We sell inspection equipment from a catalogue to power and gas network operators. They want to find partial discharge and gas leaks without climbing, so we need a folding four-rotor drone with a 64-microphone acoustic imager on a stabilised gimbal.

1. The imager works with the rotors running. It pans 25° each way, tilts from level to straight down, and stays level when the aircraft rolls 25°.
2. The payload mount carries 0.93 kg. Payloads change without tools.
3. It hovers for 0.7 hours with the imager, at a mean draw of 720 W. The supply is 46.2 V nominal, to suit our 12-cell lithium chargers.
4. Energy is swapped by hand in the field, with a push of 50 N at most.
5. Ready to fly, it weighs no more than 9.5 kg. Full thrust is at least 1.8 times its weight, for gusts.
6. Folded, with imager and landing gear on, it stands within 550 x 550 x 500 mm, a locker in our customers' vans. One person readies it without tools.
7. A landing puts twice the weight on its two sides, with 30 N sideways on one of them. A 20 N sideways knock at a rotor does no harm.
8. It works in rain and dust, to IP45.
9. It senses obstacles ahead, behind, above, below and on both sides.
10. We expect to sell 100 a year. Works cost should stay under €12,000 each, and all tooling together under €60,000.

We assemble, wire and test in house, and have a small machine shop. Our suppliers cover castings, forgings, extrusions, sheet metal, turned and milled parts, plastic and rubber moulding, printing, composites, springs, circuit boards and finishing.

**Design reasoning**

**What 0.7 hours asks of the rotors**

I set a mass budget of 7.13 kg, so each rotor lifts 7.13 x 9.81 / 4 = 17.5 N in hover. A 532 mm propeller sweeps 0.22 m², and its ideal power at that thrust is about 99 W, or 396 W for four. At 55% overall efficiency that is 720 W. A 381 mm propeller would shorten the arms, but ideal power rises with 532/381 to about 1,010 W at the battery, which leaves little over half an hour.

Twelve cells of 5.935 Ah at 46.2 V hold 274 Wh. Two such packs give 548 / 720 = 0.76 h. One large pack would save a case and a connector, but with two, each behind its own fuse and switch, the aircraft keeps power if one opens.

I estimate hover at 2,700 rpm, still to be tested. Thrust follows speed squared, so the drive's top speed of 4,200 rpm gives 42 N a rotor. That is the load case for arms and hinges.

**Drives that turn the propeller directly**

About 145 W at the shaft and 2,700 rpm is 0.51 N m. At 4,200 rpm it becomes 1.24 N m. The frameless outrunner is rated for 0.8 and peaks at 1.5, so no reducer is needed.

Thrust pushes the bell upward. A collar on the shaft carries it into the lower 688 bearing, which is pressed against a shoulder in the motor base; the upper one slides on a preload spring. The controller stands in the pod above. A milled spreader takes its heat through the pod's floor to the motor base, which lies in the rotor's airflow.

**Arms that fold, and stay locked**

Unfolded, the front rotors stand about 735 mm apart and the rear ones about 580 mm, which leaves just under 50 mm between the rear tips. Fixed arms can't enter the locker. Removable arms could, but each would need a power and data connector that the customer handles in the rain. So the arms fold on 4 mm pins and the harness runs unbroken past the hinge. The front arms fold back nearly level; the rear pins are rolled 17.7°, so the rear pods rise as they come forward.

A plain locking bolt would leave its play in the joint. Instead, a sleeve slides over both halves of the hinge. A quarter turn on a 6.5 mm lead draws a 12° cone tight round them, and a sprung finger drops into a ratchet on the arm.

The 25 x 23 carbon tube has a section modulus of 435 mm³. At the root it sees 42 N x 262 mm = 11 N m, or 25 MPa. Stubs and roots are 6061 aluminium, turned and milled.

**A frame between two batteries**

The packs lie on both sides of an 8 mm spine. Below is the keel, above the avionics tray, and in front a bulkhead with the battery sockets. The four pieces screw together into a box frame, so the covers carry little load. The packs slide on acetal rails, and one latch across both holds them.

The tooling budget decides the processes. Die-casting tools for frame, hinges and gimbal links, and moulds for the large shells, would overrun it and spread over only 100 sets a year. So I mill the frame from plate and sinter the shells in PA12. Moulds go where they earn their cost: the blades, 800 a year, which must match each other, the thin-walled battery cases, and small rubber covers and caps.

**Legs long enough for the imager**

The pitch axis sits 85 mm above the floor, and the visor reaches 73 mm from it, so it clears the floor by 12 mm when the imager looks straight down on the ground. On the way there, at about 50°, the hood's lower edge passes a flat floor with only 1.6 mm to spare, so tilting is left until take-off. At the 9.5 kg limit a landing puts 93 N on each skid, plus 30 N sideways. At the mouth of the leg socket that makes 93 x 0.106 + 30 x 0.238 = 17 N m. Two ribs across the keel tie the legs' pads together. The legs plug in and are held by a sprung pin.

**Keeping vibration and noise from the microphones**

The gimbal hangs from four wire rope isolators. A rigid mount is lighter, but passes rotor vibration straight to the array. The bracket above them is one A356 investment casting; its leaning eyes and open hoop would need many set-ups and much waste on a mill. The carrier below is laser-cut sheet with four bent arms, and a steel tether holds it if an isolator fails. A bayonet ring with a 50° turn releases the payload.

Each gimbal axis has the same direct drive, rated at 0.06 N m. That holds a 0.5 kg load 12 mm off its axis, so balance matters more than torque. The idler arm is therefore stainless steel, to offset the pitch motor opposite. The hollow shafts have an 8 mm bore, which passes leads with their plugs on.

The array plate has 64 ports of 1.2 mm behind a double-walled hood with a 4 mm foam liner. An acoustic membrane and a foam gasket seal the ports to the board.

**Water, air and leads**

The radio and vision module makes up to 15 W. Its heat sink stands in a closed duct with a sealed fan, so cooling air never meets the boards. Rain leaves the duct by two scuppers. Slit foam seals close round the leads in the keel, and grommets line the open lead holes in the tray. The payload lead leaves the belly by a sealed connector and hangs in a loop, so that it doesn't bridge the isolators.

IP45 also means keeping out a 1 mm wire. Inlet slots of 1.6 mm would let one into the duct, as would the bare 3.4 mm outlets and 3.6 mm scuppers. So the inlets are 0.9 mm wide, a bar parts each scupper's mouth into two slots of 0.9 mm, and steel mesh with 0.8 mm openings lies under the outlets. That leaves the air about 280 mm² on its way in and as much on its way out. A slot of 0.9 x 3.6 mm can hold back about 20 mm of water, and the scupper's pipe is no higher than that, so a little may back up into the duct before it empties.

The rotor motors are open for cooling. Through the bell's 11 mm holes or the motor base's 6 mm slots a wire would reach the coils, so rings of the same mesh are bonded inside both. The coils come potted. The slot for the phase wires would lead water on into the pod, so it is filled with silicone before the pod is closed.

**Building and servicing it**

Bulkhead, spine and battery sockets go on to the keel first, then rails, cheeks, stubs, leg sockets and power board. The tray follows with its cameras and boards. The arms are built complete on the bench and pinned to their stubs. Covers, payload mount, legs and packs close the build. A propeller comes off whole with two M3 screws.

**Check against the brief**

- Imager movement: met in range for each movement alone; how well the motors hold it depends on the head's balance and is to be tested. Pan ±30°, tilt 0 to −120°, levelling ±30°. With 25° of pan and 25° of roll together, a level view needs 10° of upward tilt; the stop pin allows 15°, but control ends at 0°, so its range must be extended. These ranges hold in flight. On the ground the hood clears a flat floor by only 1.6 mm at about 50°, and the visor meets it beyond straight down, so the controller must level the head before landing and keep it level until take-off, a rule that is still to be written.
- Hearing through rotor noise: to be tested.
- Payload of 0.93 kg: the mount is laid out for it; isolators and bracket are to be tested. Change without tools: met, by ring and sprung pin.
- Hover of 0.7 h at 720 W: missed on the present estimate. The milled frame, hinges and gimbal links bring the mass to about 8.2 kg, to be weighed. Power then rises to 720 x (8.2/7.13)^1.5 = 890 W, and time falls to 0.62 h. The full 0.7 h needs about 7.5 kg, with no reserve. This is partly the price of avoiding die-casting tools. The aircraft must lose about 1.1 kg to bring back both the time and the 720 W, but frame, hinges and gimbal links weigh only about 1.5 kg together, and casting them in magnesium would save about 0.5 kg. Will the buyer take larger packs instead, which could restore the time but raise the draw? The model that follows has no cure for the hover time, and its release waits for one.
- Supply of 46.2 V: met, by 12 cells of 3.85 V. Whether the buyer's chargers suit the cells' full-charge voltage and the packs' keyed connector is still to be asked.
- Pack change by hand: met without tools; the 50 N push is to be tested.
- Mass under 9.5 kg: met, at 7.13 kg budgeted and 8.2 kg estimated.
- Thrust of 1.8 times the weight: 4 x 42 / (8.2 x 9.81) = 2.1 by calculation, to be tested.
- Folded size: met, about 430 x 460 x 430 mm with the arms at their stops, against 550 x 550 x 500 mm.
- Readied without tools: met as drawn, since arms, sleeves and blades are all worked by hand; the torque that one person needs at the sleeves is to be measured.
- Landing and knock: the stress in the arm tube is low, 12 MPa from the knock (20 N x 262 mm / 435 mm³) where carbon tube bears hundreds; leg sockets, keel and hinges are to be tested. The weak spot is the leg socket, which thins to 1.6 mm beside the top of its bore. Its stress under the 17 N m must be worked out before release, and the wall thickened if it fails.
- IP45: to be tested. At motors and duct a 1 mm wire finds no way in at the drawn sizes: the mesh has openings of 0.8 mm, inlets and scuppers have slots of 0.9 mm, and bell and motor base stand 0.6 mm apart. But sintering's usual ±0.3 mm can open the slots past 1 mm, so they need mesh too, or a gauge check on every cover. Coils and phase-wire slot are potted. Whether motors and vision module stay cool behind mesh and narrow slots, which rain can bridge, and the motors' bells and the duct still drain, is to be tested, as is the rest.
- Obstacle sensing: two cameras and a rangefinder are fitted in each direction; what they detect in flight, and how far off, is to be tested.
- Cost: not costed. Neither the €12,000 for works cost nor the €60,000 for tooling is shown to hold; both need suppliers' prices first. Milled and sintered parts, one size of gimbal drive and few moulds serve it.

design.py (build123d, millimetres) builds the pieces and their assembly, and ends with product, the parts list, where each made piece names the folder of its shop programs. Its other words: bodies: what moves as one, the first standing still; joins: how the copies of a body hold; joints: a tree, each at 0 in the pose drawn; stops: copies that meet at the end of a range; followers: pushed along until they touch; cables: drawn only; order: each copy with the way it comes from, and how far; show: about six seconds of the product at work; limbs: a latch, tab or flap that bends as part of its piece; yearly: how many are made in a year; spec: the ratings, loads, sizes and flows of such a product; drives: what moves each axis; tools: tool points with their payload; balances: it walks, flies, swims or balances. Part 1 of 5:

FILE: design.py
"""Folding industrial quadcopter with a 64-microphone acoustic imager on a three-axis gimbal, standing folded on its skids."""

import math
from functools import cache

from build123d import *



# ---- Airframe. Its pieces share one datum: on the floor, midway between the skids.
WALL = 1.6
DOWEL_HOLE, BEARING_PRESS, BEARING_SLIP, BUSH_D = 2.05, 0.012, 0.012, 5
PLUNGER_D, PLUNGER_THREAD, PLUNGER_PIN, PLUNGER_OUT, PLUNGER_STROKE = 6, 7, 3, 3, 3.2  # the sprung catch of legs and bayonet
SEAM, VENT, MESH = 0.2, 0.9, 0.4  # drains, air inlets and mesh keep out a 1 mm wire
PLUG_WAY, LEAD_HOLE, SLIT, SEAL_THICK, SEAL_SQUEEZE = 6.2, 7, 0.15, 6, 1.2  # holes pass the leads with their plugs on; slit seals close them afterwards
BELLY_Z, KEEL_Z, KEEL_TOP, TRAY_Z = 258.5, 268, 295, 387
KEEL_HALF, KEEL_FRONT, KEEL_REAR, KEEL_SKIN, KEEL_EDGE = 72, -116, 122, 2, 4
KEEL_WALL, KEEL_PANEL, KEEL_CORNER, LEG_PAD, HORN_FLOOR, HORN_WAY = 2.5, 1.4, 3.2, 8.5, -41.5, 13  # each horn is closed by a wall behind its tongue
CROSS_RIB_Y, CROSS_RIB, CROSS_RIB_Z, CROSS_RIB_STEP = 16, 4.5, 284.5, 50  # two ribs tie the legs' pads together, over the power board
HULL_HALF, HULL_SHOULDER, HULL_REAR = 68, -79, 118
FACE_HALF, CHIN_Y, CHIN_Z, FACE_LEAN = 35, -123, 271, 0.072
CROWN = [(-126, 418, 409), (-90, 423.5, 414.5), (-45, 425, 415.5), (30, 423, 414), (125, 416.5, 408.5)]  # y, height at the middle, height at the side
RIB_PITCH, RIB_GROOVE, RIB_DEPTH, ROOF, CROWN_EDGE, BROW = 7.5, 4.6, 2, 3.4, 3.5, 4.4
RISER_Y, RISER_HALF, RISER_WIDE, RISER_SEAL_Z = -92, 8, 13, 291  # the cable slot from keel to tower
# The leads in that slot, on its +x side: diameter, x, y
RISERS = {"red": (3.6, 2.5, -89.3), "black": (3.6, 7.5, -89.3), "data": (1.6, 11.8, -91), "flight": (3, 0, -95), "Front": (1.2, 4.5, -95.3), "Rear": (1.2, 8.5, -95.3)}
BULKHEAD_FRONT, BULKHEAD_REAR, BULKHEAD_SKIN, BAY_CORNER = -80, -61, 1, 10
SPINE_HALF, SPINE_REAR, SPINE_RIM, SPINE_TAP = 4, 129.4, 4.5, 6
TRAY_FLOOR, TRAY_TOP, TRAY_HALF, TRAY_FRONT, TRAY_REAR, TRAY_POST, BOARD_Z = 389, 407, 47, -87, 97, 405, 393
STEREO_X, STEREO_Z, PILOT_X, RANGER_X, PILOT_Z = 52, 398, -10.5, 19.5, 399
SIDE_EYES, SIDE_RANGER_Y, EYE_Z = (-39, 79), 21, 402
REAR_EYE_X, BUTTON_X, TRAY_WAYS, TRAY_WAY_D, WAY_GATE = 38, 22.5, (-32, 12, 32), 10, 4  # the last way is open above, for the flight lead
UP_EYE, UP_WINDOW_Z, UP_RANGER_Y, UP_RANGER_Z, BEACON_Y, BEACON_Z = (54, 63), 409.4, 84, 418, 34, 421.5
DOWN_EYES, DOWN_RANGER_Y, BELLY_LAMP, BELLY_BEACON_Y = (0, 100), 28, (26, 66), 66  # behind the gimbal
PAYLOAD_PORT, PAYLOAD_PORT_D = (40, -80), 10
EYE_LENGTH, RANGER_LENGTH, RANGER_PITCH, WINDOW_D = 19, 17, 12.6, 12
EYE_PIN, EYE_PIN_D = 4.7, 1.5  # under each camera's boss, it sets the camera upright
SENSOR_BAND = (-49, 92, 394, 409.6)  # y and z of the seam round the side sensors
PORT_AT, PORT_TILT, PORT_ANCHOR = (46, 21, 419.5), 11, 21.5
EAR_SCREW, CORNER_SCREW, CHIN_SCREW = (43, 335), (68.5, 395), (16.5, 284)  # x, z
CHEEK_SCREWS = [(60, 306), (60, 370)]  # x, z
COVER_SCREWS, BROW_SCREW = [(57, -72), (58, -3), (60, 41), (56, 100)], (42, -86)
COVER_HOLE, COVER_SINK, FOOT_HOLE = 3.1, 5.4, 3.6  # ISO 273 coarse for M2.5 and M3: the long printed covers meet drilled hole patterns
STANDOFF = 13  # over the flight board's front corners, for the screws beside the ribs
BELLY_SCREWS = [(20, -92), (50, 82)]
FOOT_SCREW = (58, -42)  # behind the rear isolator, where a driver reaches it
TRAY_VENT, TRAY_VENT_D, BELLY_DRAINS = (10, 90), 8, [(36, -56), (36, 30)]
TRAY_FIELDS, TRAY_RELIEF = [(7, 30, -56, 106), (42, 61, -48, 52)], 0.8  # x and y of the lightened fields beside spine and rails
TOWER_FOOT, TOWER_HEAD = (45, -70.5), (18, -70.5)
SPINE_FEET, SPINE_HEADS, SPINE_NOSE = (-30, 40, 108), (-22, 50, 88), (308, 374)
POWER_SCREWS, POWER_Z = [(42, -40), (42, 50)], 283
FLIGHT_Y, FLIGHT_SCREW = 13, (37, 25)
VISION_Y, VISION_SCREW, VISION_HEIGHT, SINK_GAP = -52, (32, 24), 6, 1.2  # the gap squeezes the thermal pad by a fifth
SINK_BASE, SINK_FIN, SINK_PITCH, SINK_HEIGHT, FAN, FAN_HIGH, FAN_SCREW = 1.6, (0.8, 44), 3.25, 9.3, 40, 7, 16
DUCT, DUCT_SEAL, DUCT_FLOOR, FAN_Z, FAN_LEAD = (57, 53), 1.4, 409.6, 410, (-12, 414)
SCUPPER, SCUPPER_WIDE, SCUPPER_HIGH, SCUPPER_GRIP = (65, -56), 6, 5, 0.5
SINK_Z, SINK_FOOT = BOARD_Z + VISION_HEIGHT + SINK_GAP, 1.6 - VISION_HEIGHT - SINK_GAP
DUCT_Z = SINK_Z + SINK_BASE + DUCT_SEAL
RTK_AT, RTK_SCREW, INERTIAL_AT = (22, 69), 15, (-24, 62)
# Where the leads plug in, in plan. The first six under the power board and the first four on the flight board are pairs
POWER_PLUGS = {"pack": (14, -38), "front arm": (30, -32), "rear arm": (29, 42), "lamp": (16, 51), "front link": (30, -22), "rear link": (29, 33), "flight": (-41, -12), "payload": (41, -12), "front eye": (0, -11),
               "rear eye": (0, 51), "ranger": (41, 4), "beacon": (0, 42), "pack data": (-42, -27), "latch": (-41, 5)}
FLIGHT_PLUGS = {"side ranger": (35, 21), "side eye": (27, 37), "up eye": (18, 37), "rear eye": (9, 37), "beacon": (0, 37), "up ranger": (-5, 29), "rear ranger": (-14, 29), "inertial": (-24, 29), "button": (13, 29),
                "rtk": (23, 29), "power": (23.5, -11), "front ranger": (-26, -11), "fan": (-17, -11), "vision supply": (-8.5, -11), "vision link": (6.5, -11), "vision eyes": (5.5, -3)}

# ---- Batteries
BATTERY_X, BATTERY_Z, BATTERY_FRONT = 44, 341, -36
BATTERY_WIDE, BATTERY_HIGH, BATTERY_LONG, LID_LONG = 60, 86, 166, 6
CASE_WALL, LID_LIP, PACK_SCREWS, PACK_BOARD_Z, SWELL_PAD = 1.4, 3, [(12, 24), (12, -24)], 6, 2
PACK_VENT, PACK_VENT_D, CASE_SEAM = (-12, 0), 20, 8
RAIL_X, RAIL_WIDE, RAIL_HIGH, RAIL_SCREWS, RAIL_ENDS, RAIL_RAMP = 36, 7.94, 5, (0, 90), (-34, 120), (14, 1.2)
SOCKET_X, SOCKET_SCREW, SOCKET_NOSE, SOCKET_SEAL = 34, 17, (13, 26), 1.4
LATCH_STOP_R, LATCH_FINGER, LATCH_BITE, LATCH_SENSOR_D, LATCH_LEAD = 10, (11, 2.2), 0.5, 4, (9, 76)
CELL_LONG, CELL_LEADS = 139, {"red": (-21, 27), "black": (-21, -27), "white": (11, 6)}
BARRIER, FRAME_THICK = 0.8, 2.4
CASE_DRAFT, BLADE_PITCH, PLUG_KEY, ENABLE_BLADE, GROOVE_DEPTH, GROOVE_FLARE = 0.52, 8, (4, 4), (-4, -4), 2.25, (1.5, 0.8, 8)
GAUGE_Z, GAUGE_LAMPS, GAUGE_DEPTH, GAUGE_HOLE = 18, (-18, -11, -4, 3), 0.6, 1.8

# ---- Legs
SKID_X, SKID_Z, SKID_LONG, SKID_D, LEG_LEAN = 198, 11, 300, 18, 25
CAP_BORE = 17.5  # stretched over the skid
TUBE_D, TUBE_BORE = 25, 23
STRUT_START, FERRULE_AT, FERRULE_LONG, SPIGOT_D, SPIGOT_LONG = 16, 230, 20, 18, 24
STRUT_KEY, CROSS_PIN_Z, LEG_CATCH_Z, LEG_CATCH_SEAT = 3, 2.5, 8, 16.4
LEG_SCREWS, LEG_SCREW_SEAT = [(10, 285.5), (10, 272.5)], 5.2  # y, z

# ---- Arms, given for the +x side. An arm's frame has X outward along the tube, from the station of the hinge pin.
ARM = {
    "Front": dict(at=(98, -121.4, 280), sweep=-28, roll=-4, fold_side=1, fold_most=110, reach=308, cant=-6, lean=0, nose=31),
    "Rear": dict(at=(76, 134, 278), sweep=42.5, roll=-17.7, fold_side=-1, fold_most=125, reach=296, cant=0, lean=-5, nose=21),
}
HORN_END, HORN_HALF, TONGUE_END, TONGUE_HALF = -15, 16.5, -38, 13.5
STUB_SCREWS, STUB_UNDER = [(-33, -10), (-27, 0), (-33, 10)], (-25, -8)
PIN_OFFSET, PIN_D, PIN_HOLE, PIN_THREAD, KNUCKLE_R, KNUCKLE_HALF, CHEEK_HALF = 12, 4, 4.03, 7, 5, 7.7, 8
SHIM_D, SHIM, HINGE_SPRING, CHEEK_RUN_OUT = 8, 1.5, 0.8, 11.5
STUB_R, SHELL_START, SHELL_R, SHELL_END, SHELL_EDGE, SHELL_FLAT = 14.3, 5.5, 12, 40, 4, 13.4
ROOT_START, ROOT_COLLAR, ROOT_COLLAR_R, ROOT_END, ROOT_SPIGOT, SPIGOT_R, NEST_PLAY = 7.2, 43, 13, 46, 75, TUBE_BORE / 2 - 0.15, 0.05
STUB_BORE, ROOT_BORE, ROOT_THROAT, ROOT_STEP, ROOT_KEY = 16, 20, 13, 12, 3
HARNESS = {"power": (4, -2, -3), "link": (1.6, 0.9, 1.4), "aerial": (1.2, 2.4, 4.2)}  # diameter, height round the hinge, height in the seal
FIRST_RIDGE, THREAD_LEAD, RIDGE_R, RIDGE_WIDE, RIDGE_ARC, BLOCK_ARC, LOCK_MARKS, LOCK_MARK_X = 14.5, 6.5, 15.4, 2.5, 80, 12, (-2.2, 2.2), (4.5, 8.5)
RIDGES = [FIRST_RIDGE + k * THREAD_LEAD for k in range(3)]
CONE_START, CONE_ANGLE = 36, 12  # the sleeve wedges shell and root together here
LUG_ARC, LUG_WIDE, LOCK_TURN = 76, 2.3, -90
CONE_PINCH, CONE_STOCK = 0.02, 0.4  # on the radius: how tight the sleeve's cone is at a quarter turn, and what it is printed with, to be bored
CATCH_AT, CATCH_X, CATCH_ROOT, CATCH_THICK, CATCH_BITE, CATCH_NOSE = 60, 31, 20, 1.5, 0.5, (1.4, 2)
FLUTE_D, FLUTE_DEPTH, FLUTE_LONG, FLUTE_TURNS = 1.587, 0.35, 4, range(66, 127, 6)  # the ratchet on the root, by the sleeve's turn
SLEEVE_MOUTH, SLEEVE_LIP, SLEEVE_HOME = -38, 8, 47
CLAMP_END, TUBE_END, CLAMP_EARS, EAR_Y, CLAMP_SLIT, CLAMP_R, CLAMP_RIB = -50, -19, (-27, -42), 16.3, 0.6, 16.7, (6.5, 19.5)
POD_PIN_X, POD_PIN_TIP, POD_PIN_HOLE, POD_BOND = -30, 9, 3.1, 0.1  # a dowel in each half enters the tube, and sets the pod's cant
POD_FOOT, POD_FLOOR, POD_HALF, LAMP_Z, LED_Y, LAMP_LEAD_Y, STATUS_Z = -24, -21, 17, 9, 4.8, -11, -18
MAST_Z, MAST_TOP, CAP_Z, CAP_TOP, CAP_D = 27, 91, 37, 77, 54
ESC_X, ESC_Z, ESC_WIDE, ESC_LONG, HARNESS_Z, PHASE_Z = 1.5, -18, 26, 40, 6, -9.5
PHASE_PITCH, LAMP_PLUG, LINK_PLUG_X = 7.8, (-8, 5.5), 8.5
SPREADER_THICK, SPREADER_TOP, SPREADER_FOOT, FILLER, STATUS_LED_Z = 2.5, -3, -24.4, 2.1, -16.5
STATUS_FLUTES, STATUS_FLUTE_LONG = [1.2 * k for k in range(-7, 8)], 3.6

# ---- Rotor drive, by height in the pod's frame
MOTOR_D, MOTOR_SCREW, FLANGE_Z = 69, 9.5, -28
MOTOR_PILOT, PHASE_WAY, PHASE_WAY_WIDE = 21, (-14.6, -19.6), 6.4
PILOT_GAP, MOTOR_WASHER = 0.6, 0.5  # the pilot stays under the floor's face, so that the screws clamp the pod alone
STATOR_TOP, STATOR_STACK, STATOR_D, STATOR_BORE = -33, 9, 60, 22
MOTOR_BEARINGS, MOTOR_BEARING, PRELOAD = (-30, -45), (8, 16, 5), 0.5
MAGNET_D, MAGNET_Z, BELL_FLOOR = 66.4, -43, -47.5
BELL_TOP, BELL_BOTTOM, HUB_Z, HUB_THICK, KEEPER_THICK, HUB_PILOT, BUSH_BORE, BUSH_LONG, BUSH_SEAT = -28.6, -50, -53, 4, 1.9, 8.1, 3.1, 7.5, 0.8
PIVOT_X, HUB_SCREW_X, HUB_WIDE, BLADE_ROOT_R, BLADE_ROOT_THICK = 24, 12.5, 20, 7, 6
BLADE_SWING = 180 - math.degrees(math.asin((BLADE_ROOT_R + 2.75) / (PIVOT_X - HUB_SCREW_X)))  # until the root meets a hub screw's head
SCREW_PITCH, CAMBER = 254, 0.09
# span, leading edge (y, z), trailing edge y, share of the full pitch, thickness, height of the edges
BLADE_PLAN = [(16, 7, 0, -7, 0, 5.9, 5.4), (20, 8, 0, -10, 0.15, 5.9, 4.2), (25, 10, 0, -18, 0.39, 5.6, 2.2), (31, 12.5, 0, -28, 0.6, 5, 1.2), (38, 15, 0, -32, 0.72, 4.4, 0.8), (50, 17, 0, -32, 0.84, 3.9, 0.8),
              (65, 18, -0.5, -30.5, 1, 3.5, 0.8), (85, 18, -2.5, -27.5, 1, 3.1, 0.8), (110, 16, -5, -23, 1, 2.8, 0.8), (135, 13.5, -7.5, -19.5, 1, 2.5, 0.8), (160, 11, -9.5, -16.5, 1, 2.2, 0.8),
              (185, 9, -11.5, -14.5, 1, 1.9, 0.8), (207, 7.5, -13.5, -13, 1, 1.7, 0.8), (222, 6.5, -15, -12, 1, 1.5, 0.8), (233, 4, -16.5, -11, 1, 1.4, 0.8), (242, -2, -18.5, -8, 1, 1.2, 0.8)]
BLADE = [(span, front, z, rear, z - share * (front - rear) * SCREW_PITCH / (2 * math.pi * (PIVOT_X + span)), thick, edge) for span, front, z, rear, share, thick, edge in BLADE_PLAN]

# ---- Payload mount, about the yaw axis
YAW_Y = -127
CARRIER_Z, CARRIER_THICK, CARRIER_KNEE, CARRIER_BEND_R, CARRIER_SLOPE, CARRIER_LEG, CARRIER_ARM = 208, 3.42, 42.7, 4.5, 31, 42.7, 8
CARRIER_RING, KEY_NOTCH = (44, 32.4), 2.5
CARRIER_ARMS = (-40, 220, 48, 132)  # degrees from +x: the front pair, then the rear pair
ISOLATOR_HIGH, ISOLATOR_SAG, PAD_D = 26, 11, 15
BRACKET_THICK, BRACKET_DECK, BRACKET_KNEE, BRACKET_REAR, BRACKET_ARM, BRACKET_BAR = 4, 242.5, (49.5, -149), -101, 8, 6
HOOP_THICK, HOOP_HALF, HOOP_BEND_Z, FOOT_X, FOOT_THICK, SCREW_SINK, TIE_X = 5.5, 31, 276, (49.5, 58.5), 4.4, 0.4, -8
COLLAR_EARS, COLLAR_EAR_R, COLLAR_Z = (270, 10, 170), 22.5, 202
SOCKET_FLANGE, SOCKET_FACE, SOCKET_TOP, GUIDE_X, RING_STOP_R, LEAD_Z = 206.5, 200.5, 227, 11.5, 17.6, 219
SOCKET_D, SOCKET_BORE, PLUG_BORE = 32, 18, 13
SOCKET_WAY, SOCKET_INSERT, PLUG_WAY_D, PLUG_INSERT = 16, 6, 11.5, 4  # each contact insert stands on a shoulder
SOCKET_KEY, PLUG_KEY_PIN = (270, 203.5, 7.5), (90, 196.8, 5.2)  # and a dowel clocks it: azimuth, height, radius of the tip
RING_Z, LEDGE_TOP, RING_SEAT, RING_TURN, PLUG_Z, PLUG_TOP = 190.5, 193, 203.7, 50, 187, 199
PLUG_RIBS, RIB_R, RIB_HIGH = [(270, 52), (30, 36), (150, 36)], 16.2, 2.5  # middle and width in degrees; the long one keys the plug
RAMP_CUTTER, RAMP_R, RAMP_ARC, RAMP_RISE = 6.35, 13.2, 16, 1
SOCKET_SKIRT, NECK_R, RING_CATCH_Z, RING_CATCH_SEAT, COLLAR_LUG_Z = LEDGE_TOP + RIB_HIGH + 0.05, 14, 197.6, 26.6, 192.6

# ---- Gimbal. One size of drive serves the three axes; its heights count from the back of its base.
PITCH_Y, PITCH_Z, BARREL_D, BARREL_BORE = -152, 85, 37.5, 34.6
DRIVE_LONG, DRIVE_FLANGE, DRIVE_SCREW_R, DRIVE_SCREWS = 15.5, 2.5, 11, (90, 210, 330)
DRIVE_BEARINGS, DRIVE_BEARING, IDLER_BEARING = (0, 8.5), (10, 15, 4), (5, 11, 5)
DRIVE_STACK, DRIVE_STATOR_BORE, DRIVE_MAGNET_D, DRIVE_LEAD_R, DRIVE_LEAD_HOLE = (5, 10), 17, 31.4, 11.4, 2.8
DRIVE_FLOOR, DRIVE_HUB, HUB_END, SHAFT_START, SHAFT_BORE, LINER_PROUD, CLIP_ROOM = 13, 14, 18, -2.5, 8, 0.3, 17
CLIP_SHIM = 0.3  # on the inner ring alone, it keeps the turning clip off outer ring and base
BARREL_BACK, BARREL_RIM, BARREL_WAY = -5, DRIVE_LONG - 1, dict(d=8, at=(0, -14, -0.8), slope=20, long=10)  # the way slots the floor, and passes the leads' plugs into the link's channel
CHANNEL, LID_WIDE, LID_THICK, LINK_HALF, LINK_EDGE = 6.6, 8.4, 1.21, 10, 1.2
HARD_STOP, PITCH_STOP, YAW_PIN, STOP_PIN_TIP, PITCH_PIN_R = 40, -123, 60, 18.7, 18.2  # swing of the axes without power, and the places of their stop pins
YAW_BOTTOM, DROP_TOP, GIMBAL_BOARD_Z, GIMBAL_SCREWS = 162, 175, 164.4, (21.5, -20)
GIMBAL_PLUGS = {"supply": (-4, -8), "mast": (5, -8), "yaw": (-9, 3), "roll": (-5, 12), "pitch": (5, 12), "head": (9, 4.5), "head supply": (9, -2)}
ROLL_BACK, PITCH_BACK, IDLER_X = 113, -66.5, 59  # from the pitch axis' middle to each drive's base, and to the idler's face
YOKE_BAR, YOKE_TICKS, TICK = (76, 86), [-42 + 5 * k for k in range(5)], (0.8, 4, 0.25)
IDLER_THICK, IDLER_END, IDLER_SCREWS, IDLER_SEAT = 6.35, 82, [(78.5, 5.5), (78.5, -5.5)], 6

# ---- Imager head: X across, Y up, Z along the line of sight, from the pitch axis
HEAD_HALF, HEAD_HIGH, HEAD_REAR, HEAD_FRONT, ARRAY_FACE = 46, 48, -30, 21.5, 24.5
HEAD_SCREWS = [(43, 9), (43, -9), (-43, 9), (-43, -9), (0, 44.8), (0, -44.8)]
PLATE_SCREW, HOOD_SCREW, HOOD_SCREW_Z, MIC_SCREW = (17, 15), 8, 17, 29.7
HOOD_D, HOOD_BORE, HOOD_FRONT, VISOR_FRONT, LINER, LINER_WRAP = 107, 87, 64, 73, 4, 359.8
FIN_PITCH, FIN_HIGH, COVER_THICK, INTERFACE_Z, INTERFACE_SCREW, HEAD_PORT_Y = 7.5, 9, 2.5, -22.5, (32, 22), -31
FILL_LAMP_X, CAMERA_HOLE, PORT_D, PORT_MOUTH, BOARD_PORT = 24, 10.2, 1.2, 4, 0.5
MODULE, MODULE_HIGH, MODULE_Y, FLAT_CABLE_Y, HEAD_LEAD_X, HEAD_BUSH = (50, 34), 6.5, 4, 18.2, -28, 9.5
GASKET_GAP, MIC_SPACER = 0.4, 1.2  # they squeeze the cover gaskets by a fifth and the port gasket by a third
PLATE_THICK, POST_HIGH, HOUSING_FRONT = -HEAD_HALF - PITCH_BACK - DRIVE_LONG, INTERFACE_Z - HEAD_REAR + GASKET_GAP, HEAD_FRONT - GASKET_GAP
MICROPHONES = [(-2.5, 30), (-14, 28.5), (15, 27.5), (-7.5, 24.5), (0.5, 24.5), (7.5, 24.5), (20.5, 19.5), (12.5, 18), (-17, 22), (-25, 24.5), (28, 14), (-26.5, 16.5), (-17, 13.5), (-8.5, 13.5), (-1.5, 12),
               (6.5, 12), (15.5, 11), (22, 8.5), (35, 10.5), (-33.5, 15.5), (-24.5, 8.5), (-33.5, 7.5), (-11.5, 5), (-18, 2.5), (-30.5, 0), (11.5, 4.5), (17, 0), (29.5, 4.5), (34, -2.5), (13.5, -5),
               (25.5, -6.5), (35, -11), (-35.5, -4.5), (-23.5, -6.5), (-14, -6), (-7.5, -11.5), (3.5, -12), (19, -12.5), (28.5, -13), (11, -15), (-30.5, -11), (-23.5, -14), (-15.5, -14), (-5, -17),
               (20, -20.5), (28.5, -21.5), (-32.5, -17.5), (-27.5, -22), (-19.5, -23.5), (-11.5, -22), (1.5, -22), (10.5, -23), (18.5, -28), (-3.5, -28), (7, -30.5), (-11, -31.5), (-19, -31.5),
               (0.5, -36), (13.5, -34.5), (4, 33), (22.5, 26.5), (-8.5, 35), (11.5, 34.5), (29.5, 20.5)]

POSE = {
    ("Front", -1): dict(fold=99.5, sleeve=105, rotor=78, blades=(107.5, -80.5)),
    ("Front", 1): dict(fold=107, sleeve=246, rotor=69, blades=(116.5, -74.5)),
    ("Rear", -1): dict(fold=117, sleeve=228, rotor=270, blades=(-78, 112)),
    ("Rear", 1): dict(fold=123, sleeve=232, rotor=65, blades=(104.5, -83.5)),
}
MAKE_WAY = {"Front": -45, "Rear": 112}  # turn of a -x rotor that swings its blades out, clear of the leg and of the front arm's path
YAW, ROLL, PITCH = 2, -3.5, 15

ADD, CUT, KEEP = Mode.ADD, Mode.SUBTRACT, Mode.INTERSECT
ALONG_X = Plane.YZ  # sketch in (y, z), heights along +x
ALONG_Y = Plane(origin=(0, 0, 0), x_dir=(0, 0, 1), z_dir=(0, 1, 0))  # sketch in (z, x), heights along +y
FRONT = Plane.XZ  # sketch in (x, z), heights along -y


# ---------------------------------------------------------------- Sketches and features


def polar(r, degrees, about=(0, 0)):
    return (about[0] + r * math.cos(math.radians(degrees)), about[1] + r * math.sin(math.radians(degrees)))


def both(points):
    """The points and their mirror images across x = 0."""
    return [(side * p[0], *p[1:]) for p in points for side in (1, -1)]


def both_faces(face):
    return [face, face.mirror(Plane.YZ)]


def four(x, y):
    return both([(x, y), (x, -y)])


def outline(*points, r=0):
    """A face through corners (x, y) or (x, y, radius)."""
    corners, edges = [], []
    for k, point in enumerate(points):
        here, radius = Vector(*point[:2]), point[2] if len(point) > 2 else r
        back, on = [(Vector(*points[j % len(points)][:2]) - here).normalized() for j in (k - 1, k + 1)]
        half = math.radians(back.get_angle(on)) / 2
        run, dip = radius / math.tan(half), radius / math.sin(half) - radius
        corners.append((here + back * run, here + (back + on).normalized() * dip, here + on * run) if radius else (here, None, here))
    for (start, middle, end), following in zip(corners, corners[1:] + corners[:1]):
        if middle is not None:
            edges.append(Edge.make_three_point_arc(start, middle, end))
        if (following[0] - end).length > 1e-6:
            edges.append(Edge.make_line(end, following[0]))
    return Face(Wire(edges))


def symmetric(*half, r=0):
    """The outline whose +x half is given."""
    return outline(*half, *[(-p[0], *p[1:]) for p in reversed(half)], r=r)


def rect(x0, x1, y0, y1, r=0):
    return outline((x0, y0), (x1, y0), (x1, y1), (x0, y1), r=r)


def oblong(wide, high, r=0, at=(0, 0)):
    return rect(at[0] - wide / 2, at[0] + wide / 2, at[1] - high / 2, at[1] + high / 2, r)


def disc(d, at=(0, 0)):
    return Face(Wire.make_circle(d / 2, Plane((*at, 0))))


def oval(wide, high):
    return Face(Wire([Edge.make_ellipse(wide / 2, high / 2)]))


def discs(d, points):
    return [disc(d, p) for p in points]


def slot(start, end, wide):
    heading = math.degrees(math.atan2(end[1] - start[1], end[0] - start[0]))
    return outline(*[polar(wide / math.sqrt(2), heading + turn, about) for about, turn in ((start, 135), (start, 225), (end, -45), (end, 45))], r=wide / 2)


def sector(r0, r1, middle, width, round_ends=False):
    """Part of a ring, by its middle and width in degrees."""
    a, b = middle - width / 2, middle + width / 2
    arcs = [Edge.make_three_point_arc(polar(r, a), polar(r, middle), polar(r, b)) for r in (r0, r1)]
    ends = [Edge.make_three_point_arc(polar(r0, t), polar((r1 - r0) / 2, t + way, polar((r0 + r1) / 2, t)), polar(r1, t)) if round_ends else Edge.make_line(polar(r0, t), polar(r1, t)) for t, way in ((a, -90), (b, 90))]
    return Face(Wire([arcs[0], ends[1], arcs[1], ends[0]]))


def pad(sketch, z0, z1, on=Plane.XY, mode=ADD):
    """Extrudes one face or several between two heights over a plane."""
    faces = sketch if isinstance(sketch, list) else [sketch]
    extrude([on.offset(z0) * face for face in faces], amount=z1 - z0, dir=on.z_dir, mode=mode)


def pocket(sketch, z0, z1, on=Plane.XY):
    pad(sketch, z0, z1, on, CUT)


def holes(d, points, z0, z1, on=Plane.XY):
    pad(discs(d, points), z0, z1, on, CUT)


def spin(profile, on=Plane.XY, at=((0, 0),), mode=ADD):
    """Revolves a profile of (radius, height) corners about the plane's normal, at each of the points."""
    solid = Solid.revolve(Plane.XZ * outline(*profile), 360, Axis.Z)
    add([on.location * Pos(*p) * solid for p in at], mode=mode)


def blend(sections, on=Plane.XY, mode=ADD, ruled=True):
    """Lofts through (height, face) sections."""
    add(Solid.make_loft([(on.offset(z) * face).outer_wire() for z, face in sections], ruled), mode=mode)


PITCHES = {2: 0.4, 2.5: 0.45, 3: 0.5, 4: 0.7}


def tapped(d, points, top, depth, on=Plane.XY, way=-1):
    """Blind metric threads from the face at that height, with the tap drill's run-out below them."""
    end, floor = top + way * depth, top + way * (depth + 2 * PITCHES[d])
    spin([(0, top), (d / 2, top), (d / 2, end), ((d - PITCHES[d]) / 2, end), ((d - PITCHES[d]) / 2, floor), (0, floor)], on, points, CUT)


def ribbon(points, wide, r):
    """A band with round ends along straights and bends."""
    with BuildLine(mode=Mode.PRIVATE) as path:
        FilletPolyline(*points, radius=r)
    return Face(Wire(path.edges()).offset_2d(wide / 2))


def thread(r0, r1, height, wide, middle, arc, on=Plane.XY):
    """A stretch of a right-hand square thread, by the height, azimuth and width in degrees of its middle."""
    rise = THREAD_LEAD * arc / 360
    ridge = Solid.sweep(Plane.XZ * rect(r0, r1, -wide / 2, wide / 2), Wire([Edge.make_helix(THREAD_LEAD, rise, r0)]), is_frenet=True)
    add(on.location * Rot(0, 0, middle - arc / 2) * Pos(0, 0, height - rise / 2) * ridge)


def radial(azimuth, height, on=Plane.XY):
    """A plane whose heights are radii from the other's normal."""
    return Plane(on.location * Rot(0, 0, azimuth) * Pos(0, 0, height) * ALONG_X.location)


def tube(outside, bore, z0, z1):
    with BuildPart() as part:
        pad(disc(outside), z0, z1)
        holes(bore, [(0, 0)], z0, z1)
    return part.part


def plate(sketch, thick, *cuts):
    with BuildPart() as part:
        pad(sketch, 0, thick)
        if cuts:
            pocket(list(cuts), 0, thick)
    return part.part


def arm_frame(kind, side=1):
    """An unfolded arm's level frame."""
    (x, y, z), sweep = ARM[kind]["at"], ARM[kind]["sweep"]
    return Pos(side * x, y, z) * Rot(0, 0, sweep if side > 0 else 180 - sweep)


def on_arm(kind, along, across):
    """A place in plan, given along and across the +x arm."""
    return tuple((arm_frame(kind) * Pos(along, across)).position)[:2]


def hinge_roll(kind, side):
    return side * ARM[kind]["roll"] + (0 if side * ARM[kind]["fold_side"] > 0 else 180)


def hinge_frame(kind, side=1):
    """In an arm's level frame: Z along the hinge pin, Y toward the fold."""
    return Rot(hinge_roll(kind, side), 0, 0)


def leg_frame(side=1):
    """Z runs up the strut from the skid's axis; X points outward."""
    return Pos(side * SKID_X, 0, SKID_Z) * Rot(0, 0, 0 if side > 0 else 180) * Rot(0, -LEG_LEAN, 0)


def carrier_pad(azimuth):
    """The upper face of a carrier arm's end, about the yaw axis; X runs down the arm."""
    return Rot(0, 0, azimuth) * Pos(CARRIER_KNEE, 0, CARRIER_Z - CARRIER_BEND_R) * Rot(0, CARRIER_SLOPE, 0) * Pos(CARRIER_LEG, 0, CARRIER_BEND_R + CARRIER_THICK)


def bracket_pad(azimuth):
    """The underside of the bracket's eye over that arm."""
    return Pos(0, YAW_Y) * carrier_pad(azimuth) * Pos(-ISOLATOR_SAG, 0, ISOLATOR_HIGH)


def port_frame(side):
    return Pos(side * PORT_AT[0], *PORT_AT[1:]) * Rot(0, side * PORT_TILT, 0)


# ---------------------------------------------------------------- Standard parts

HEADS = {"ISO4762": {2: (3.8, 2), 2.5: (4.5, 2.5), 3: (5.5, 3), 4: (7, 4)}, "ISO7380": {2.5: (4.7, 1.4), 3: (5.7, 1.65), 4: (7.6, 2.2)}, "ISO7045": {2: (4, 1.6)},
         "ISO10642": {2: (4.48, 1.24), 2.5: (5.6, 1.55), 3: (6.72, 1.86)}, "TAPPING": {2.2: (4.2, 1.8), 2.9: (5.5, 2.4)}}


@cache
def make_screw(standard, d, length):
    across, high = HEADS[standard][d]
    head = {"ISO4762": [(d / 2, 0), (across / 2, 0), (across / 2, high), (0, high)], "ISO10642": [(d / 2, -high), (across / 2, 0), (0, 0)]}
    domed = [(d / 2, 0), (across / 2, 0), (across / 2, 0.35 * high), (0.3 * across, high), (0, high)]
    top = 0 if standard == "ISO10642" else high
    with BuildPart() as screw:
        spin([(0, -length), (0.38 * d, -length), (d / 2, 0.12 * d - length), *head.get(standard, domed)])
        pocket(outline(*[polar(0.4 * d, 60 * k) for k in range(6)]), top - 0.55 * high, top)
    return screw.part


@cache
def make_ring(outside, bore, high):
    """Washers, shims and bearing rings."""
    return tube(outside, bore, 0, high)


@cache
def make_dowel(d, length):
    return plate(disc(d), length)


@cache
def make_lock_nut():
    return plate(outline(*[polar(5.5 / math.sqrt(3), 60 * k) for k in range(6)]), 4, disc(3))


@cache
def make_insert():
    return tube(PLUNGER_D + 1, PLUNGER_D, -PLUNGER_THREAD, 0)


@cache
def make_clip():
    with BuildPart() as clip:
        pad([disc(12.4), oblong(7, 3, 1.4, (0, 6.2))], 0, 1)
        pocket([disc(9.6), rect(-0.4, 0.4, 0, 9), *discs(1.4, both([(2, 6.3)]))], 0, 1)
    return clip.part


@cache
def make_plunger_body():
    """Z runs outward from its nose."""
    with BuildPart() as body:
        pad(disc(PLUNGER_D), 0, PLUNGER_THREAD)
        pad(outline(*[polar(8 / math.sqrt(3), 60 * k) for k in range(6)]), PLUNGER_THREAD, 11)
        holes(PLUNGER_PIN + 0.06, [(0, 0)], 0, 11)
        holes(4.2, [(0, 0)], 2, 3 + PLUNGER_STROKE)
    return body.part


@cache
def make_plunger_pin():
    r = PLUNGER_PIN / 2
    with BuildPart() as pin:
        spin([(0, -PLUNGER_OUT), (r - 0.3, -PLUNGER_OUT), (r, 0.3 - PLUNGER_OUT), (r, 2), (2.05, 2), (2.05, 3), (r, 3), (r, 11), (3, 11), (3, 14), (5, 15), (5, 17, 1), (0, 17)])
    return pin.part


@cache
def make_grommet(hole, bore):
    """Slit, so that it goes round a finished lead."""
    lip = hole / 2 + 1
    with BuildPart() as grommet:
        spin([(bore / 2, -1), (lip, -1), (lip, 0), (hole / 2, 0), (hole / 2, 2), (lip, 2), (lip, 3), (bore / 2, 3)])
        pocket(rect(-0.05, 0.05, -lip, 0), -1, 3)
    return grommet.part


@cache
def make_o_ring():
    with BuildPart() as ring:
        Torus(TUBE_D / 2 + 0.75, 0.75)
    return ring.part


# ---------------------------------------------------------------- Body


def hull_plan(z, inset):
    front, corner = CHIN_Y + FACE_LEAN * (z - CHIN_Z) + inset, 0.41 * inset
    return symmetric((FACE_HALF - corner, front, 12 - inset), (HULL_HALF - inset, HULL_SHOULDER + corner, 4), (HULL_HALF - inset, HULL_REAR - 10 - corner, 10 - inset), (HULL_HALF - 10 - corner, HULL_REAR - inset, 8 - inset))


def hull(z0, z1, inset=0.0, mode=ADD):
    """The skin of nose and top cover between two heights."""
    blend([(z, hull_plan(z, inset)) for z in (z0, z1)], mode=mode)


@cache
def crown(drop):
    """All that lies under the domed top, lowered by drop."""
    wires = []
    for y, middle, side in CROWN:
        left, right = Vector(-72, y, side - 1 - drop), Vector(72, y, side - 1 - drop)
        low = [Vector(72, y, KEEL_Z), Vector(-72, y, KEEL_Z)]
        wires.append(Wire([Edge.make_three_point_arc(left, (0, y, middle - drop), right), Edge.make_line(right, low[0]), Edge.make_line(*low), Edge.make_line(low[1], left)]))
    return Solid.make_loft(wires)


def keel_plan(inset=0.0):
    end, half, side = HORN_END - inset, HORN_HALF - inset, KEEL_HALF - inset
    return symmetric((34, KEEL_FRONT + inset, 8), (*on_arm("Front", end, -half), 4.5 - inset), (*on_arm("Front", end, half), 4.5 - inset), (side, on_arm("Front", -38, half)[1], 6 + inset),
                     (side, 98, 20), (*on_arm("Rear", end, -half), 4.5 - inset), (*on_arm("Rear", end, half), 4.5 - inset), (on_arm("Rear", -36, half)[0], KEEL_REAR - inset, 6 + inset))


def stub_points(points):
    return both([on_arm(kind, *p) for kind in ARM for p in points])


def keel_bays():
    """The front, middle and rear bay, and the four sockets for the stubs' tongues"""
    inner, front, way, back, chin, r = KEEL_HALF - KEEL_WALL, KEEL_FRONT + KEEL_WALL, TONGUE_HALF + 0.2, HORN_FLOOR - KEEL_WALL, CHIN_SCREW[0], KEEL_CORNER
    near, far = CROSS_RIB_Y - CROSS_RIB / 2, CROSS_RIB_Y + CROSS_RIB / 2
    bays = [symmetric((chin - 10, front, 5), (chin - 5, KEEL_FRONT + 9, 2), (chin + 5, KEEL_FRONT + 9, 2), (chin + 10, front, 5), (35, front, 5), on_arm("Front", back, -18.4), (inner, on_arm("Front", back, 22)[1]), (inner, -far), r=r),
            rect(LEG_PAD - KEEL_HALF, KEEL_HALF - LEG_PAD, -near, near, r),
            symmetric((inner, far), (inner, on_arm("Rear", back, -38.4)[1]), (on_arm("Rear", back, 20.7)[0], KEEL_REAR - KEEL_WALL), r=r)]
    mouth = lambda kind: [on_arm(kind, -8, -way), on_arm(kind, -8, way), (*on_arm(kind, HORN_FLOOR, way), r)]
    sockets = [outline((*on_arm("Front", HORN_FLOOR, -17.7), r), on_arm("Front", -27, -way), *mouth("Front")), outline((*on_arm("Rear", HORN_FLOOR, -way), r), *mouth("Rear"))]
    wedge = outline(on_arm("Rear", HORN_FLOOR, -way - KEEL_WALL), (inner, on_arm("Rear", HORN_FLOOR, -35.7)[1]), (inner, on_arm("Rear", -23.7, -way - KEEL_WALL)[1]), r=r)
    return bays, [face for socket in (*sockets, wedge) for face in both_faces(socket)]


def roof_screws():
    """For tower and spine, and for the rails."""
    return both([TOWER_FOOT]) + [(0, y) for y in SPINE_FEET], both([(RAIL_X, y) for y in RAIL_SCREWS])


def riser_slot(over=0.0):
    return slot((-RISER_HALF, RISER_Y), (RISER_HALF, RISER_Y), RISER_WIDE + 2 * over)


def horn_ways():
    """The far face of each horn's end wall, on the arm's axis; Z runs outward."""
    return [Plane(arm_frame(kind, side) * Pos(HORN_FLOOR - KEEL_WALL, 0) * ALONG_X.location) for kind in ARM for side in (1, -1)]

@cache
def make_keel():
    """Ribbed chassis with a horn for each arm, open below."""
    roof, panel, (bays, sockets), (tower, rails) = KEEL_TOP - KEEL_SKIN, KEEL_TOP - KEEL_PANEL, keel_bays(), roof_screws()
    with BuildPart() as keel:
        pad(keel_plan(), KEEL_Z, KEEL_TOP)
        fillet(keel.edges().group_by(Axis.Z)[-1], KEEL_EDGE)
        pocket(bays, KEEL_Z, panel)
        pocket(sockets, KEEL_Z, roof)
        pocket(oblong(2 * CROSS_RIB_STEP, 4 * CROSS_RIB_Y), KEEL_Z, CROSS_RIB_Z)
        for way in horn_ways():
            holes(HORN_WAY, [(0, 0)], -1, KEEL_WALL + 1, way)
        pad(discs(7, both([*BELLY_SCREWS, FOOT_SCREW])), KEEL_Z, panel)
        pad(discs(6, both(POWER_SCREWS)), POWER_Z, panel)
        pad([*discs(8, tower), *discs(6, rails), disc(LEAD_HOLE + 3, LATCH_LEAD)], roof, panel)
        tapped(2.5, both(BELLY_SCREWS), KEEL_Z, 8, way=1)
        tapped(3, both([FOOT_SCREW]), KEEL_Z, 9, way=1)
        tapped(2.5, both(POWER_SCREWS), POWER_Z, 6, way=1)
        holes(3.2, stub_points(STUB_SCREWS) + tower, roof, KEEL_TOP)
        holes(2.4, rails, roof, KEEL_TOP)
        pocket([riser_slot(), disc(LEAD_HOLE, LATCH_LEAD)], roof, KEEL_TOP)
        holes(3, both([CHIN_SCREW]), -KEEL_FRONT - 9, -KEEL_FRONT, FRONT)
        for side in (1, -1):
            holes(4, both(LEG_SCREWS), side * (KEEL_HALF - LEG_PAD - 1.5), side * KEEL_HALF, ALONG_X)
    return keel.part


def riser_leads():
    """Diameter and place of each, and the y of its slit's outer end."""
    return sorted({(d, side * x, y, RISER_Y + math.copysign(RISER_WIDE / 2 + SEAL_SQUEEZE + 0.5, y - RISER_Y)) for d, x, y in RISERS.values() for side in (1, -1)})


@cache
def make_riser_seal():
    """Closed-cell foam with a slit to each lead; the keel's slot squeezes the slits shut"""
    cuts = [cut for d, x, y, end in riser_leads() for cut in (disc(d, (x, y)), rect(x - SLIT / 2, x + SLIT / 2, y, end))]
    return plate(riser_slot(SEAL_SQUEEZE), SEAL_THICK, *cuts)


@cache
def make_belly_cover():
    floor, rim = BELLY_Z + WALL, KEEL_Z - 3
    with BuildPart() as cover:
        pad(keel_plan(), rim, KEEL_Z)
        fillet(cover.edges().group_by(Axis.Z)[0], 2.5)
        pan = lambda inset: symmetric((44 - inset, -113 + inset), (68 - inset, -80 + inset / 2), (68 - inset, 92 - inset / 2), (40 - inset, 118 - inset), r=8)
        blend([(BELLY_Z, pan(5)), (rim, pan(0))])
        blend([(floor, pan(6)), (rim + WALL, pan(1.5)), (KEEL_Z, pan(1.5))], mode=CUT)
        pad(discs(8, both([*BELLY_SCREWS, FOOT_SCREW])), floor, KEEL_Z)
        holes(COVER_HOLE, both(BELLY_SCREWS), BELLY_Z, KEEL_Z)
        holes(COVER_SINK, both(BELLY_SCREWS), BELLY_Z, KEEL_Z - 3)
        holes(FOOT_HOLE, both([FOOT_SCREW]), BELLY_Z, KEEL_Z)
        holes(COVER_HOLE, stub_points([STUB_UNDER]), BELLY_Z, KEEL_Z)
        eyes = [(0, y) for y in DOWN_EYES]
        pad(discs(13, eyes), floor, BELLY_Z + 11)  # seats of the downward sensors
        holes(9.2, eyes, BELLY_Z, KEEL_Z + 2)
        pad(oblong(28, 15, 2, (0, DOWN_RANGER_Y)), floor, BELLY_Z + 4)
        ranger_window(Plane((0, DOWN_RANGER_Y, BELLY_Z), x_dir=(1, 0, 0), z_dir=(0, 0, -1)))
        holes(10.2, both([BELLY_LAMP]) + [(0, BELLY_BEACON_Y)], BELLY_Z, floor)
        holes(PAYLOAD_PORT_D + 0.3, [PAYLOAD_PORT], BELLY_Z, floor)
        pocket([oblong(VENT, 10, 0, p) for p in both(BELLY_DRAINS)], BELLY_Z, floor)
    return cover.part


def ranger_window(on):
    """A recess for the dark window, and the opening for the rangefinder's two lenses behind it."""
    pocket(slot((-6.3, 0), (6.3, 0), 12.6), -1, 5, on)
    pocket(slot((-6.3, 0), (6.3, 0), 10.2), -4, 0, on)


def eye_window(on, points):
    """A seat for a camera's window, and the opening behind it."""
    holes(WINDOW_D + 0.3, points, -1, 1, on)
    holes(9.4, points, -3, 0, on)


def cover_seats():
    """The top cover's screws, by the height of what they go into."""
    return [(both(COVER_SCREWS), TRAY_POST), (both([BROW_SCREW]), TRAY_TOP), (both([(FLIGHT_SCREW[0], FLIGHT_Y - FLIGHT_SCREW[1])]), BOARD_Z + 1.6 + STANDOFF)]


def cheek_plan(gap):
    """A cheek panel seen from the front: it leaves an ear of the nose round the middle screw."""
    x, z = EAR_SCREW
    return outline((x + gap, KEEL_TOP - 1), (75, KEEL_TOP - 1), (75, 384.5 - gap), (x + gap, 370 - gap, 2), (x + gap, z + 11 + gap), (x + 11 + gap, z + 11 + gap, 10), (x + 11 + gap, z - 11 - gap, 10), (x + gap, z - 11 - gap))


@cache
def skin():
    """Nose and top cover as one solid."""
    with BuildPart() as part:
        hull(KEEL_TOP + SEAM, 432)
        add(crown(0), mode=KEEP)
        fillet(part.faces().sort_by(Axis.Z)[-1].edges(), CROWN_EDGE)
    return part.part


def face_y(z):
    return CHIN_Y + FACE_LEAN * (z - CHIN_Z)


def cheek_y(x, z):
    return face_y(z) + (HULL_SHOULDER - face_y(z)) * (abs(x) - FACE_HALF) / (HULL_HALF - FACE_HALF)


def cheek_plane(x0, z0):
    """The plane that touches the cheek there."""
    return lambda x, z: cheek_y(x, z0) + cheek_y(x0, z) - cheek_y(x0, z0)


def mound(at, r, front, spread, ground, shift):
    """A boss toward the front that flares into the skin at its foot; ground gives the skin's y, shift the foot's offset in x and z."""
    def section(t):
        points = []
        for k in range(12):
            (x, z), (far_x, far_z) = polar(r, 30 * k, at), polar(r + spread, 30 * k, (at[0] + shift[0], at[1] + shift[1]))
            foot, knee, lip = Vector(far_x, ground(far_x, far_z) + 0.8, far_z), Vector(x, ground(x, z), z), Vector(x, front, z)
            points.append(foot * (1 - t) ** 2 + knee * 2 * t * (1 - t) + lip * t**2)
        return Wire([Edge.make_spline(points, periodic=True, parameters=list(range(13)))])

    add(Solid.make_loft([section(k / 4) for k in range(5)]))


@cache
def make_nose():
    seat = -BULKHEAD_FRONT + SEAM
    with BuildPart() as nose:
        add(skin())
        mound((PILOT_X, PILOT_Z), 14.6, -121.5, 5.5, lambda x, z: face_y(z), (0, -4.5))
        blend([(h, slot((RANGER_X, PILOT_Z - 6.3), (RANGER_X, PILOT_Z + 6.3), w)) for h, w in ((112.5, 20), (116, 17.2), (119.5, 15.8), (123, 14))], FRONT, ruled=False)
        for side in (1, -1):
            mound((side * STEREO_X, STEREO_Z), 9, -108, 5.5, cheek_plane(STEREO_X, STEREO_Z), (side * 0.5, -1.5))
            mound((side * EAR_SCREW[0], EAR_SCREW[1]), 3.8, -114.5, 3.5, cheek_plane(*EAR_SCREW), (side * 2.5, 0))
        with BuildPart(mode=CUT):
            hull(KEEL_TOP - 1, 432, WALL)
            add(crown(ROOF), mode=KEEP)
        hull(405, 432, BROW, CUT)
        pocket(rect(-80, 80, 280, 430), -130, seat, FRONT)
        pocket(both_faces(cheek_plan(0)), 70, 125, FRONT)
        pad(discs(7.5, both([CORNER_SCREW])), seat, 85.5, FRONT)
        pad(discs(6, both([EAR_SCREW])), 103, 110, FRONT)
        chin = lambda y: symmetric((FACE_HALF, y, 12), (45.5, y + 1.5), (45.5, -109))
        blend([(BELLY_Z + 0.5, chin(-116.5)), (262, chin(-120.6)), (266, chin(-122.5)), (CHIN_Z, chin(CHIN_Y))], ruled=False)
        blend([(z, chin(face_y(z))) for z in (CHIN_Z, KEEL_TOP + SEAM)])
        for side in (1, -1):  # the skin flares into the horns
            flare = lambda z, x, y: (z, outline(*[(side * a, b) for a, b in ((30, face_y(z) + 0.4), (x, y), (EAR_SCREW[0] - 0.3, cheek_y(EAR_SCREW[0], z) + 0.6), (FACE_HALF, face_y(z) + 2))]))
            blend([flare(KEEL_TOP + SEAM, 45, -119.6), flare(297, 41.5, -118.6), flare(300, 38.5, -118.4), flare(307, 35.5, -118.6)], ruled=False)
        pocket(keel_plan(-SEAM), BELLY_Z + 4.5, KEEL_TOP + SEAM)
        pocket(rect(-50, 50, -114, -100), BELLY_Z, KEEL_Z)
        pad(discs(9, both([CHIN_SCREW])), -KEEL_FRONT, -CHIN_Y, FRONT)  # seats between keel and bracket
        holes(25.6, [(PILOT_X, PILOT_Z)], 95, 125, FRONT)
        holes(10, [(RANGER_X, PILOT_Z + way * RANGER_PITCH / 2) for way in (1, -1)], 100, 125, FRONT)
        pocket(oblong(11.4, 24.4, 3.7, (RANGER_X, PILOT_Z)), 100, 120, FRONT)
        spin([(0, 80), (8.2, 80), (8.2, 96), (4.8, 97), (4.8, 105.5), (6.6, 108), (0, 108)], FRONT, both([(STEREO_X, STEREO_Z)]), CUT)
        holes(2.5, both([EAR_SCREW, CORNER_SCREW]), seat, 120, FRONT)
        holes(4.8, both([EAR_SCREW]), 112.5, 120, FRONT)
        holes(4.8, both([CORNER_SCREW]), 84, 95, FRONT)
        holes(3.3, both([CHIN_SCREW]), 110, 125, FRONT)
    return nose.part


@cache
def make_right_cheek():
    x, z = EAR_SCREW
    with BuildPart() as lug:
        pad(rect(x - 3.5, 66, z - 3.5, z + 3.5), 82, 103, FRONT)
        hull(KEEL_TOP, TRAY_Z, WALL + 0.3, KEEP)
    with BuildPart() as cheek:
        hull(KEEL_TOP, TRAY_Z)
        hull(KEEL_TOP - 1, TRAY_Z + 1, WALL, CUT)
        pad([rect(55.5, 66, z - 3.5, z + 3.5), *discs(6, CHEEK_SCREWS)], 81, 92, FRONT)
        hull(KEEL_TOP, TRAY_Z, -0.01, KEEP)
        pad(cheek_plan(SEAM), -BULKHEAD_FRONT, 125, FRONT, KEEP)
        add(lug.part)
        pad(discs(6, CHEEK_SCREWS), -BULKHEAD_REAR + 2, 82, FRONT)
        holes(1.7, CHEEK_SCREWS, -BULKHEAD_REAR + 2, 71, FRONT)
        holes(1.7, [EAR_SCREW], 94, 103, FRONT)
    return cheek.part


@cache
def make_left_cheek():
    with BuildPart() as cheek:
        add(mirror(make_right_cheek(), Plane.YZ, mode=Mode.PRIVATE))
    return cheek.part


def vision_plan(wide, long, r):
    return oblong(wide, long, r, (0, VISION_Y))


def scupper(inset):
    """Seen from the front: the pipe from the duct's floor over the tray's side, and down the flank"""
    (x, _), half, low, high = SCUPPER, SCUPPER_WIDE / 2 - inset, DUCT_Z + inset, DUCT_Z + SCUPPER_HIGH - inset
    start, end = DUCT[0] / 2 - WALL - inset, TRAY_Z - BAY_CORNER
    return both_faces(outline((start, low), (DUCT[0] / 2 + 9, low), (x - half, low - 1.5), (x - half, end), (x + half, end), (x + half, high - 1.5, half), (DUCT[0] / 2 + 9, high), (start, high)))


@cache
def make_top_cover():
    """Cooling air has a closed duct: from the inlet wells to the heat sink, on which it seals, and through the fan out between the ribs. Rain leaves it by two scuppers in the flanks."""
    eyes, fan_screws, duct_front = both([UP_EYE]), [(way * FAN_SCREW, VISION_Y + way * FAN_SCREW) for way in (1, -1)], VISION_Y - DUCT[1] / 2
    with BuildPart() as brow:
        pad(rect(-80, 80, 380, 432), -BULKHEAD_FRONT, 130, FRONT)
        hull(410, 432, BROW + SEAM, CUT)
        pocket(discs(7.6, both([BROW_SCREW])), TRAY_TOP, 411)
    with BuildPart() as room:
        hull(TRAY_Z - 1, 432, WALL)
        add(crown(ROOF), mode=KEEP)
        for points, seat in cover_seats():
            pocket(discs(8, points), seat, 432)
        pocket([rect(x - 13, x + 8, 44, 84, 4) if x > 0 else rect(x - 8, x + 13, 44, 84, 4) for x, y in eyes], 408.4, 432)
        pocket(rect(-33, 33, -116, -87, 3), 414, 432)
        pocket(disc(15, (0, BEACON_Y)), 416, 432)
        pocket(oblong(28, 15, 2, (0, UP_RANGER_Y)), UP_RANGER_Z - 4, 432)
        pocket(vision_plan(*DUCT, 4), DUCT_Z, 432)
        pocket(symmetric((33, -105.5, 2), (33, -87, 2), (DUCT[0] / 2, duct_front + 5)), DUCT_FLOOR, 432)
        pocket(scupper(0), -SCUPPER[1] - SCUPPER_WIDE / 2, -SCUPPER[1] + SCUPPER_WIDE / 2, FRONT)
    with BuildPart() as air:
        pad(vision_plan(DUCT[0] - 2 * WALL, DUCT[1] - 2 * WALL, 2.4), DUCT_Z, 432)
        pad(rect(-25, 25, -87.4, duct_front + 3), DUCT_FLOOR + 1.3, 432)
        add(crown(ROOF), mode=KEEP)
        pad(rect(-31.5, 31.5, -104, -87, 1), DUCT_FLOOR + 1.3, 414)
        pocket(vision_plan(FAN + 3, FAN + 3, 4.5), FAN_Z + 1, 432)
        pad(vision_plan(FAN + 0.5, FAN + 0.5, 3.2), FAN_Z, FAN_Z + FAN_HIGH)
        pad(disc(FAN - 2, (0, VISION_Y)), FAN_Z, FAN_Z + FAN_HIGH + 3.8)
        pad(scupper(1.2), -SCUPPER[1] - SCUPPER_WIDE / 2 + 1.2, -SCUPPER[1] + SCUPPER_WIDE / 2 - 1.2, FRONT)
        pocket([oblong(SCUPPER_WIDE, SCUPPER_WIDE - 2.4 - 2 * VENT, 0, p) for p in both([SCUPPER])], TRAY_Z - BAY_CORNER - 1, TRAY_Z + 3)  # leaves a bar that parts each mouth into two slots
    with BuildPart() as corners:  # they round the battery bay's mouth; the scuppers end in them
        start = BULKHEAD_REAR + SEAM
        pad(both_faces(rect(HULL_HALF - WALL, HULL_HALF, start, start + BAY_CORNER - 1.5)), TRAY_Z - BAY_CORNER + 3, TRAY_Z)
        pad([oblong(SCUPPER_WIDE, SCUPPER_WIDE, 0, p) for p in both([SCUPPER])], TRAY_Z - BAY_CORNER, TRAY_Z)
        holes(2 * BAY_CORNER, [(start + BAY_CORNER + 0.3, TRAY_Z - BAY_CORNER - 0.3)], -HULL_HALF, HULL_HALF, ALONG_X)
    with BuildPart() as grooves:
        pad([slot((k * RIB_PITCH, -82), (k * RIB_PITCH, 104), RIB_GROOVE) for k in range(-4, 5)], 405, 432)
        add(crown(RIB_DEPTH), mode=CUT)
        pocket([outline((0, BEACON_Y - 22), (14, BEACON_Y), (0, BEACON_Y + 22), (-14, BEACON_Y), r=3), oblong(30, 18, 3, (0, UP_RANGER_Y))], 400, 432)
    with BuildPart() as cover:
        add(skin())
        pocket(oblong(200, 300), KEEL_TOP, TRAY_Z)
        add(room.part, mode=CUT)
        add(corners.part)
        for hollow in (air, grooves, brow):
            add(hollow.part, mode=CUT)
        pocket(both_faces(rect(2, 31, -105.5, -89, 3)), 415.4, 432)  # air inlets
        pocket([oblong(VENT, 12, 0, p) for p in both([(4.8 + 1.95 * k, -97) for k in range(13)])], 413, 416)
        pocket([oblong(RIB_GROOVE - 1.2, long, 1.6, (k * RIB_PITCH, VISION_Y)) for k, long in zip(range(-2, 3), (17, 31, 35, 31, 17))], FAN_Z + FAN_HIGH, 432)  # air outlets between the ribs
        holes(1.7, fan_screws, FAN_Z + FAN_HIGH, FAN_Z + FAN_HIGH + 4.6)
        holes(BUSH_D, [FAN_LEAD[::-1]], VISION_Y + FAN / 2, VISION_Y + DUCT[1] / 2 + 1, ALONG_Y)  # the fan's lead, potted in silicone
        blend([(410.4, rect(48, 59, 55, 71, 3)), (419, rect(42.5, 60.5, 45.5, 82.5, 3))], mode=CUT)
        blend([(410.4, rect(-59, -48, 55, 71, 3)), (419, rect(-60.5, -42.5, 45.5, 82.5, 3))], mode=CUT)
        holes(9.5, eyes, 405, 412)
        holes(WINDOW_D + 0.3, eyes, UP_WINDOW_Z, 419)
        for points, seat in cover_seats():
            holes(COVER_HOLE, points, seat, 432)
            holes(COVER_SINK, points, seat + 3, 432)
        holes(18.4, [(0, BEACON_Y)], BEACON_Z, 432)
        holes(10.2, [(0, BEACON_Y)], 410, 432)
        ranger_window(Plane((0, UP_RANGER_Y, UP_RANGER_Z)))
        pad(discs(7.5, both([CORNER_SCREW])), 72, -BULKHEAD_FRONT, FRONT)
        pocket(both_faces(rect(60, 65.3, 380, 405)), 62, 81, FRONT)
        holes(1.7, both([CORNER_SCREW]), 73, -BULKHEAD_FRONT, FRONT)
        for side in (1, -1):
            port = Plane(port_frame(side))
            pad([oblong(19, 38, 4), disc(7, (0, -PORT_ANCHOR))], -4, 0, port)
            pocket(oblong(12, 30, 3), -8, 0, port)
            pocket([oblong(17.6, 36.6, 3.8), slot((0, 0), (0, -PORT_ANCHOR), 5.6), oblong(8.6, 8, 2, (0, 17.8))], 0, 4, port)
            holes(2.5, [(0, -PORT_ANCHOR)], -4, 0, port)
            wall = Plane((side * HULL_HALF, 0, EYE_Z), x_dir=(0, 1, 0), z_dir=(side, 0, 0))
            eye_window(wall, [(y, 0) for y in SIDE_EYES])
            ranger_window(wall.shift_origin((side * HULL_HALF, SIDE_RANGER_Y, EYE_Z)))
            band = lambda inset: rect(*[edge + way * inset for edge, way in zip(SENSOR_BAND, (1, -1, 1, -1))], 7 - inset)
            pocket((band(0) - band(0.6)).faces()[0], *sorted((side * (HULL_HALF - 0.4), side * (HULL_HALF + 1))), ALONG_X)
        tail = Plane((0, HULL_REAR, EYE_Z), x_dir=(1, 0, 0), z_dir=(0, 1, 0))  # rear sensors
        eye_window(tail, both([(REAR_EYE_X, 0)]))
        ranger_window(tail)
        holes(8.1, [(BUTTON_X, 0)], -3, 1, tail)
    return cover.part


@cache
def make_duct_gasket():
    """2 mm foam, squeezed by three tenths"""
    return plate(oblong(DUCT[0] + 1.4, DUCT[1] + 1.4, 4.7), 2, oblong(DUCT[0] - 2 * WALL - 1.4, DUCT[1] - 2 * WALL - 1.4, 1.7))
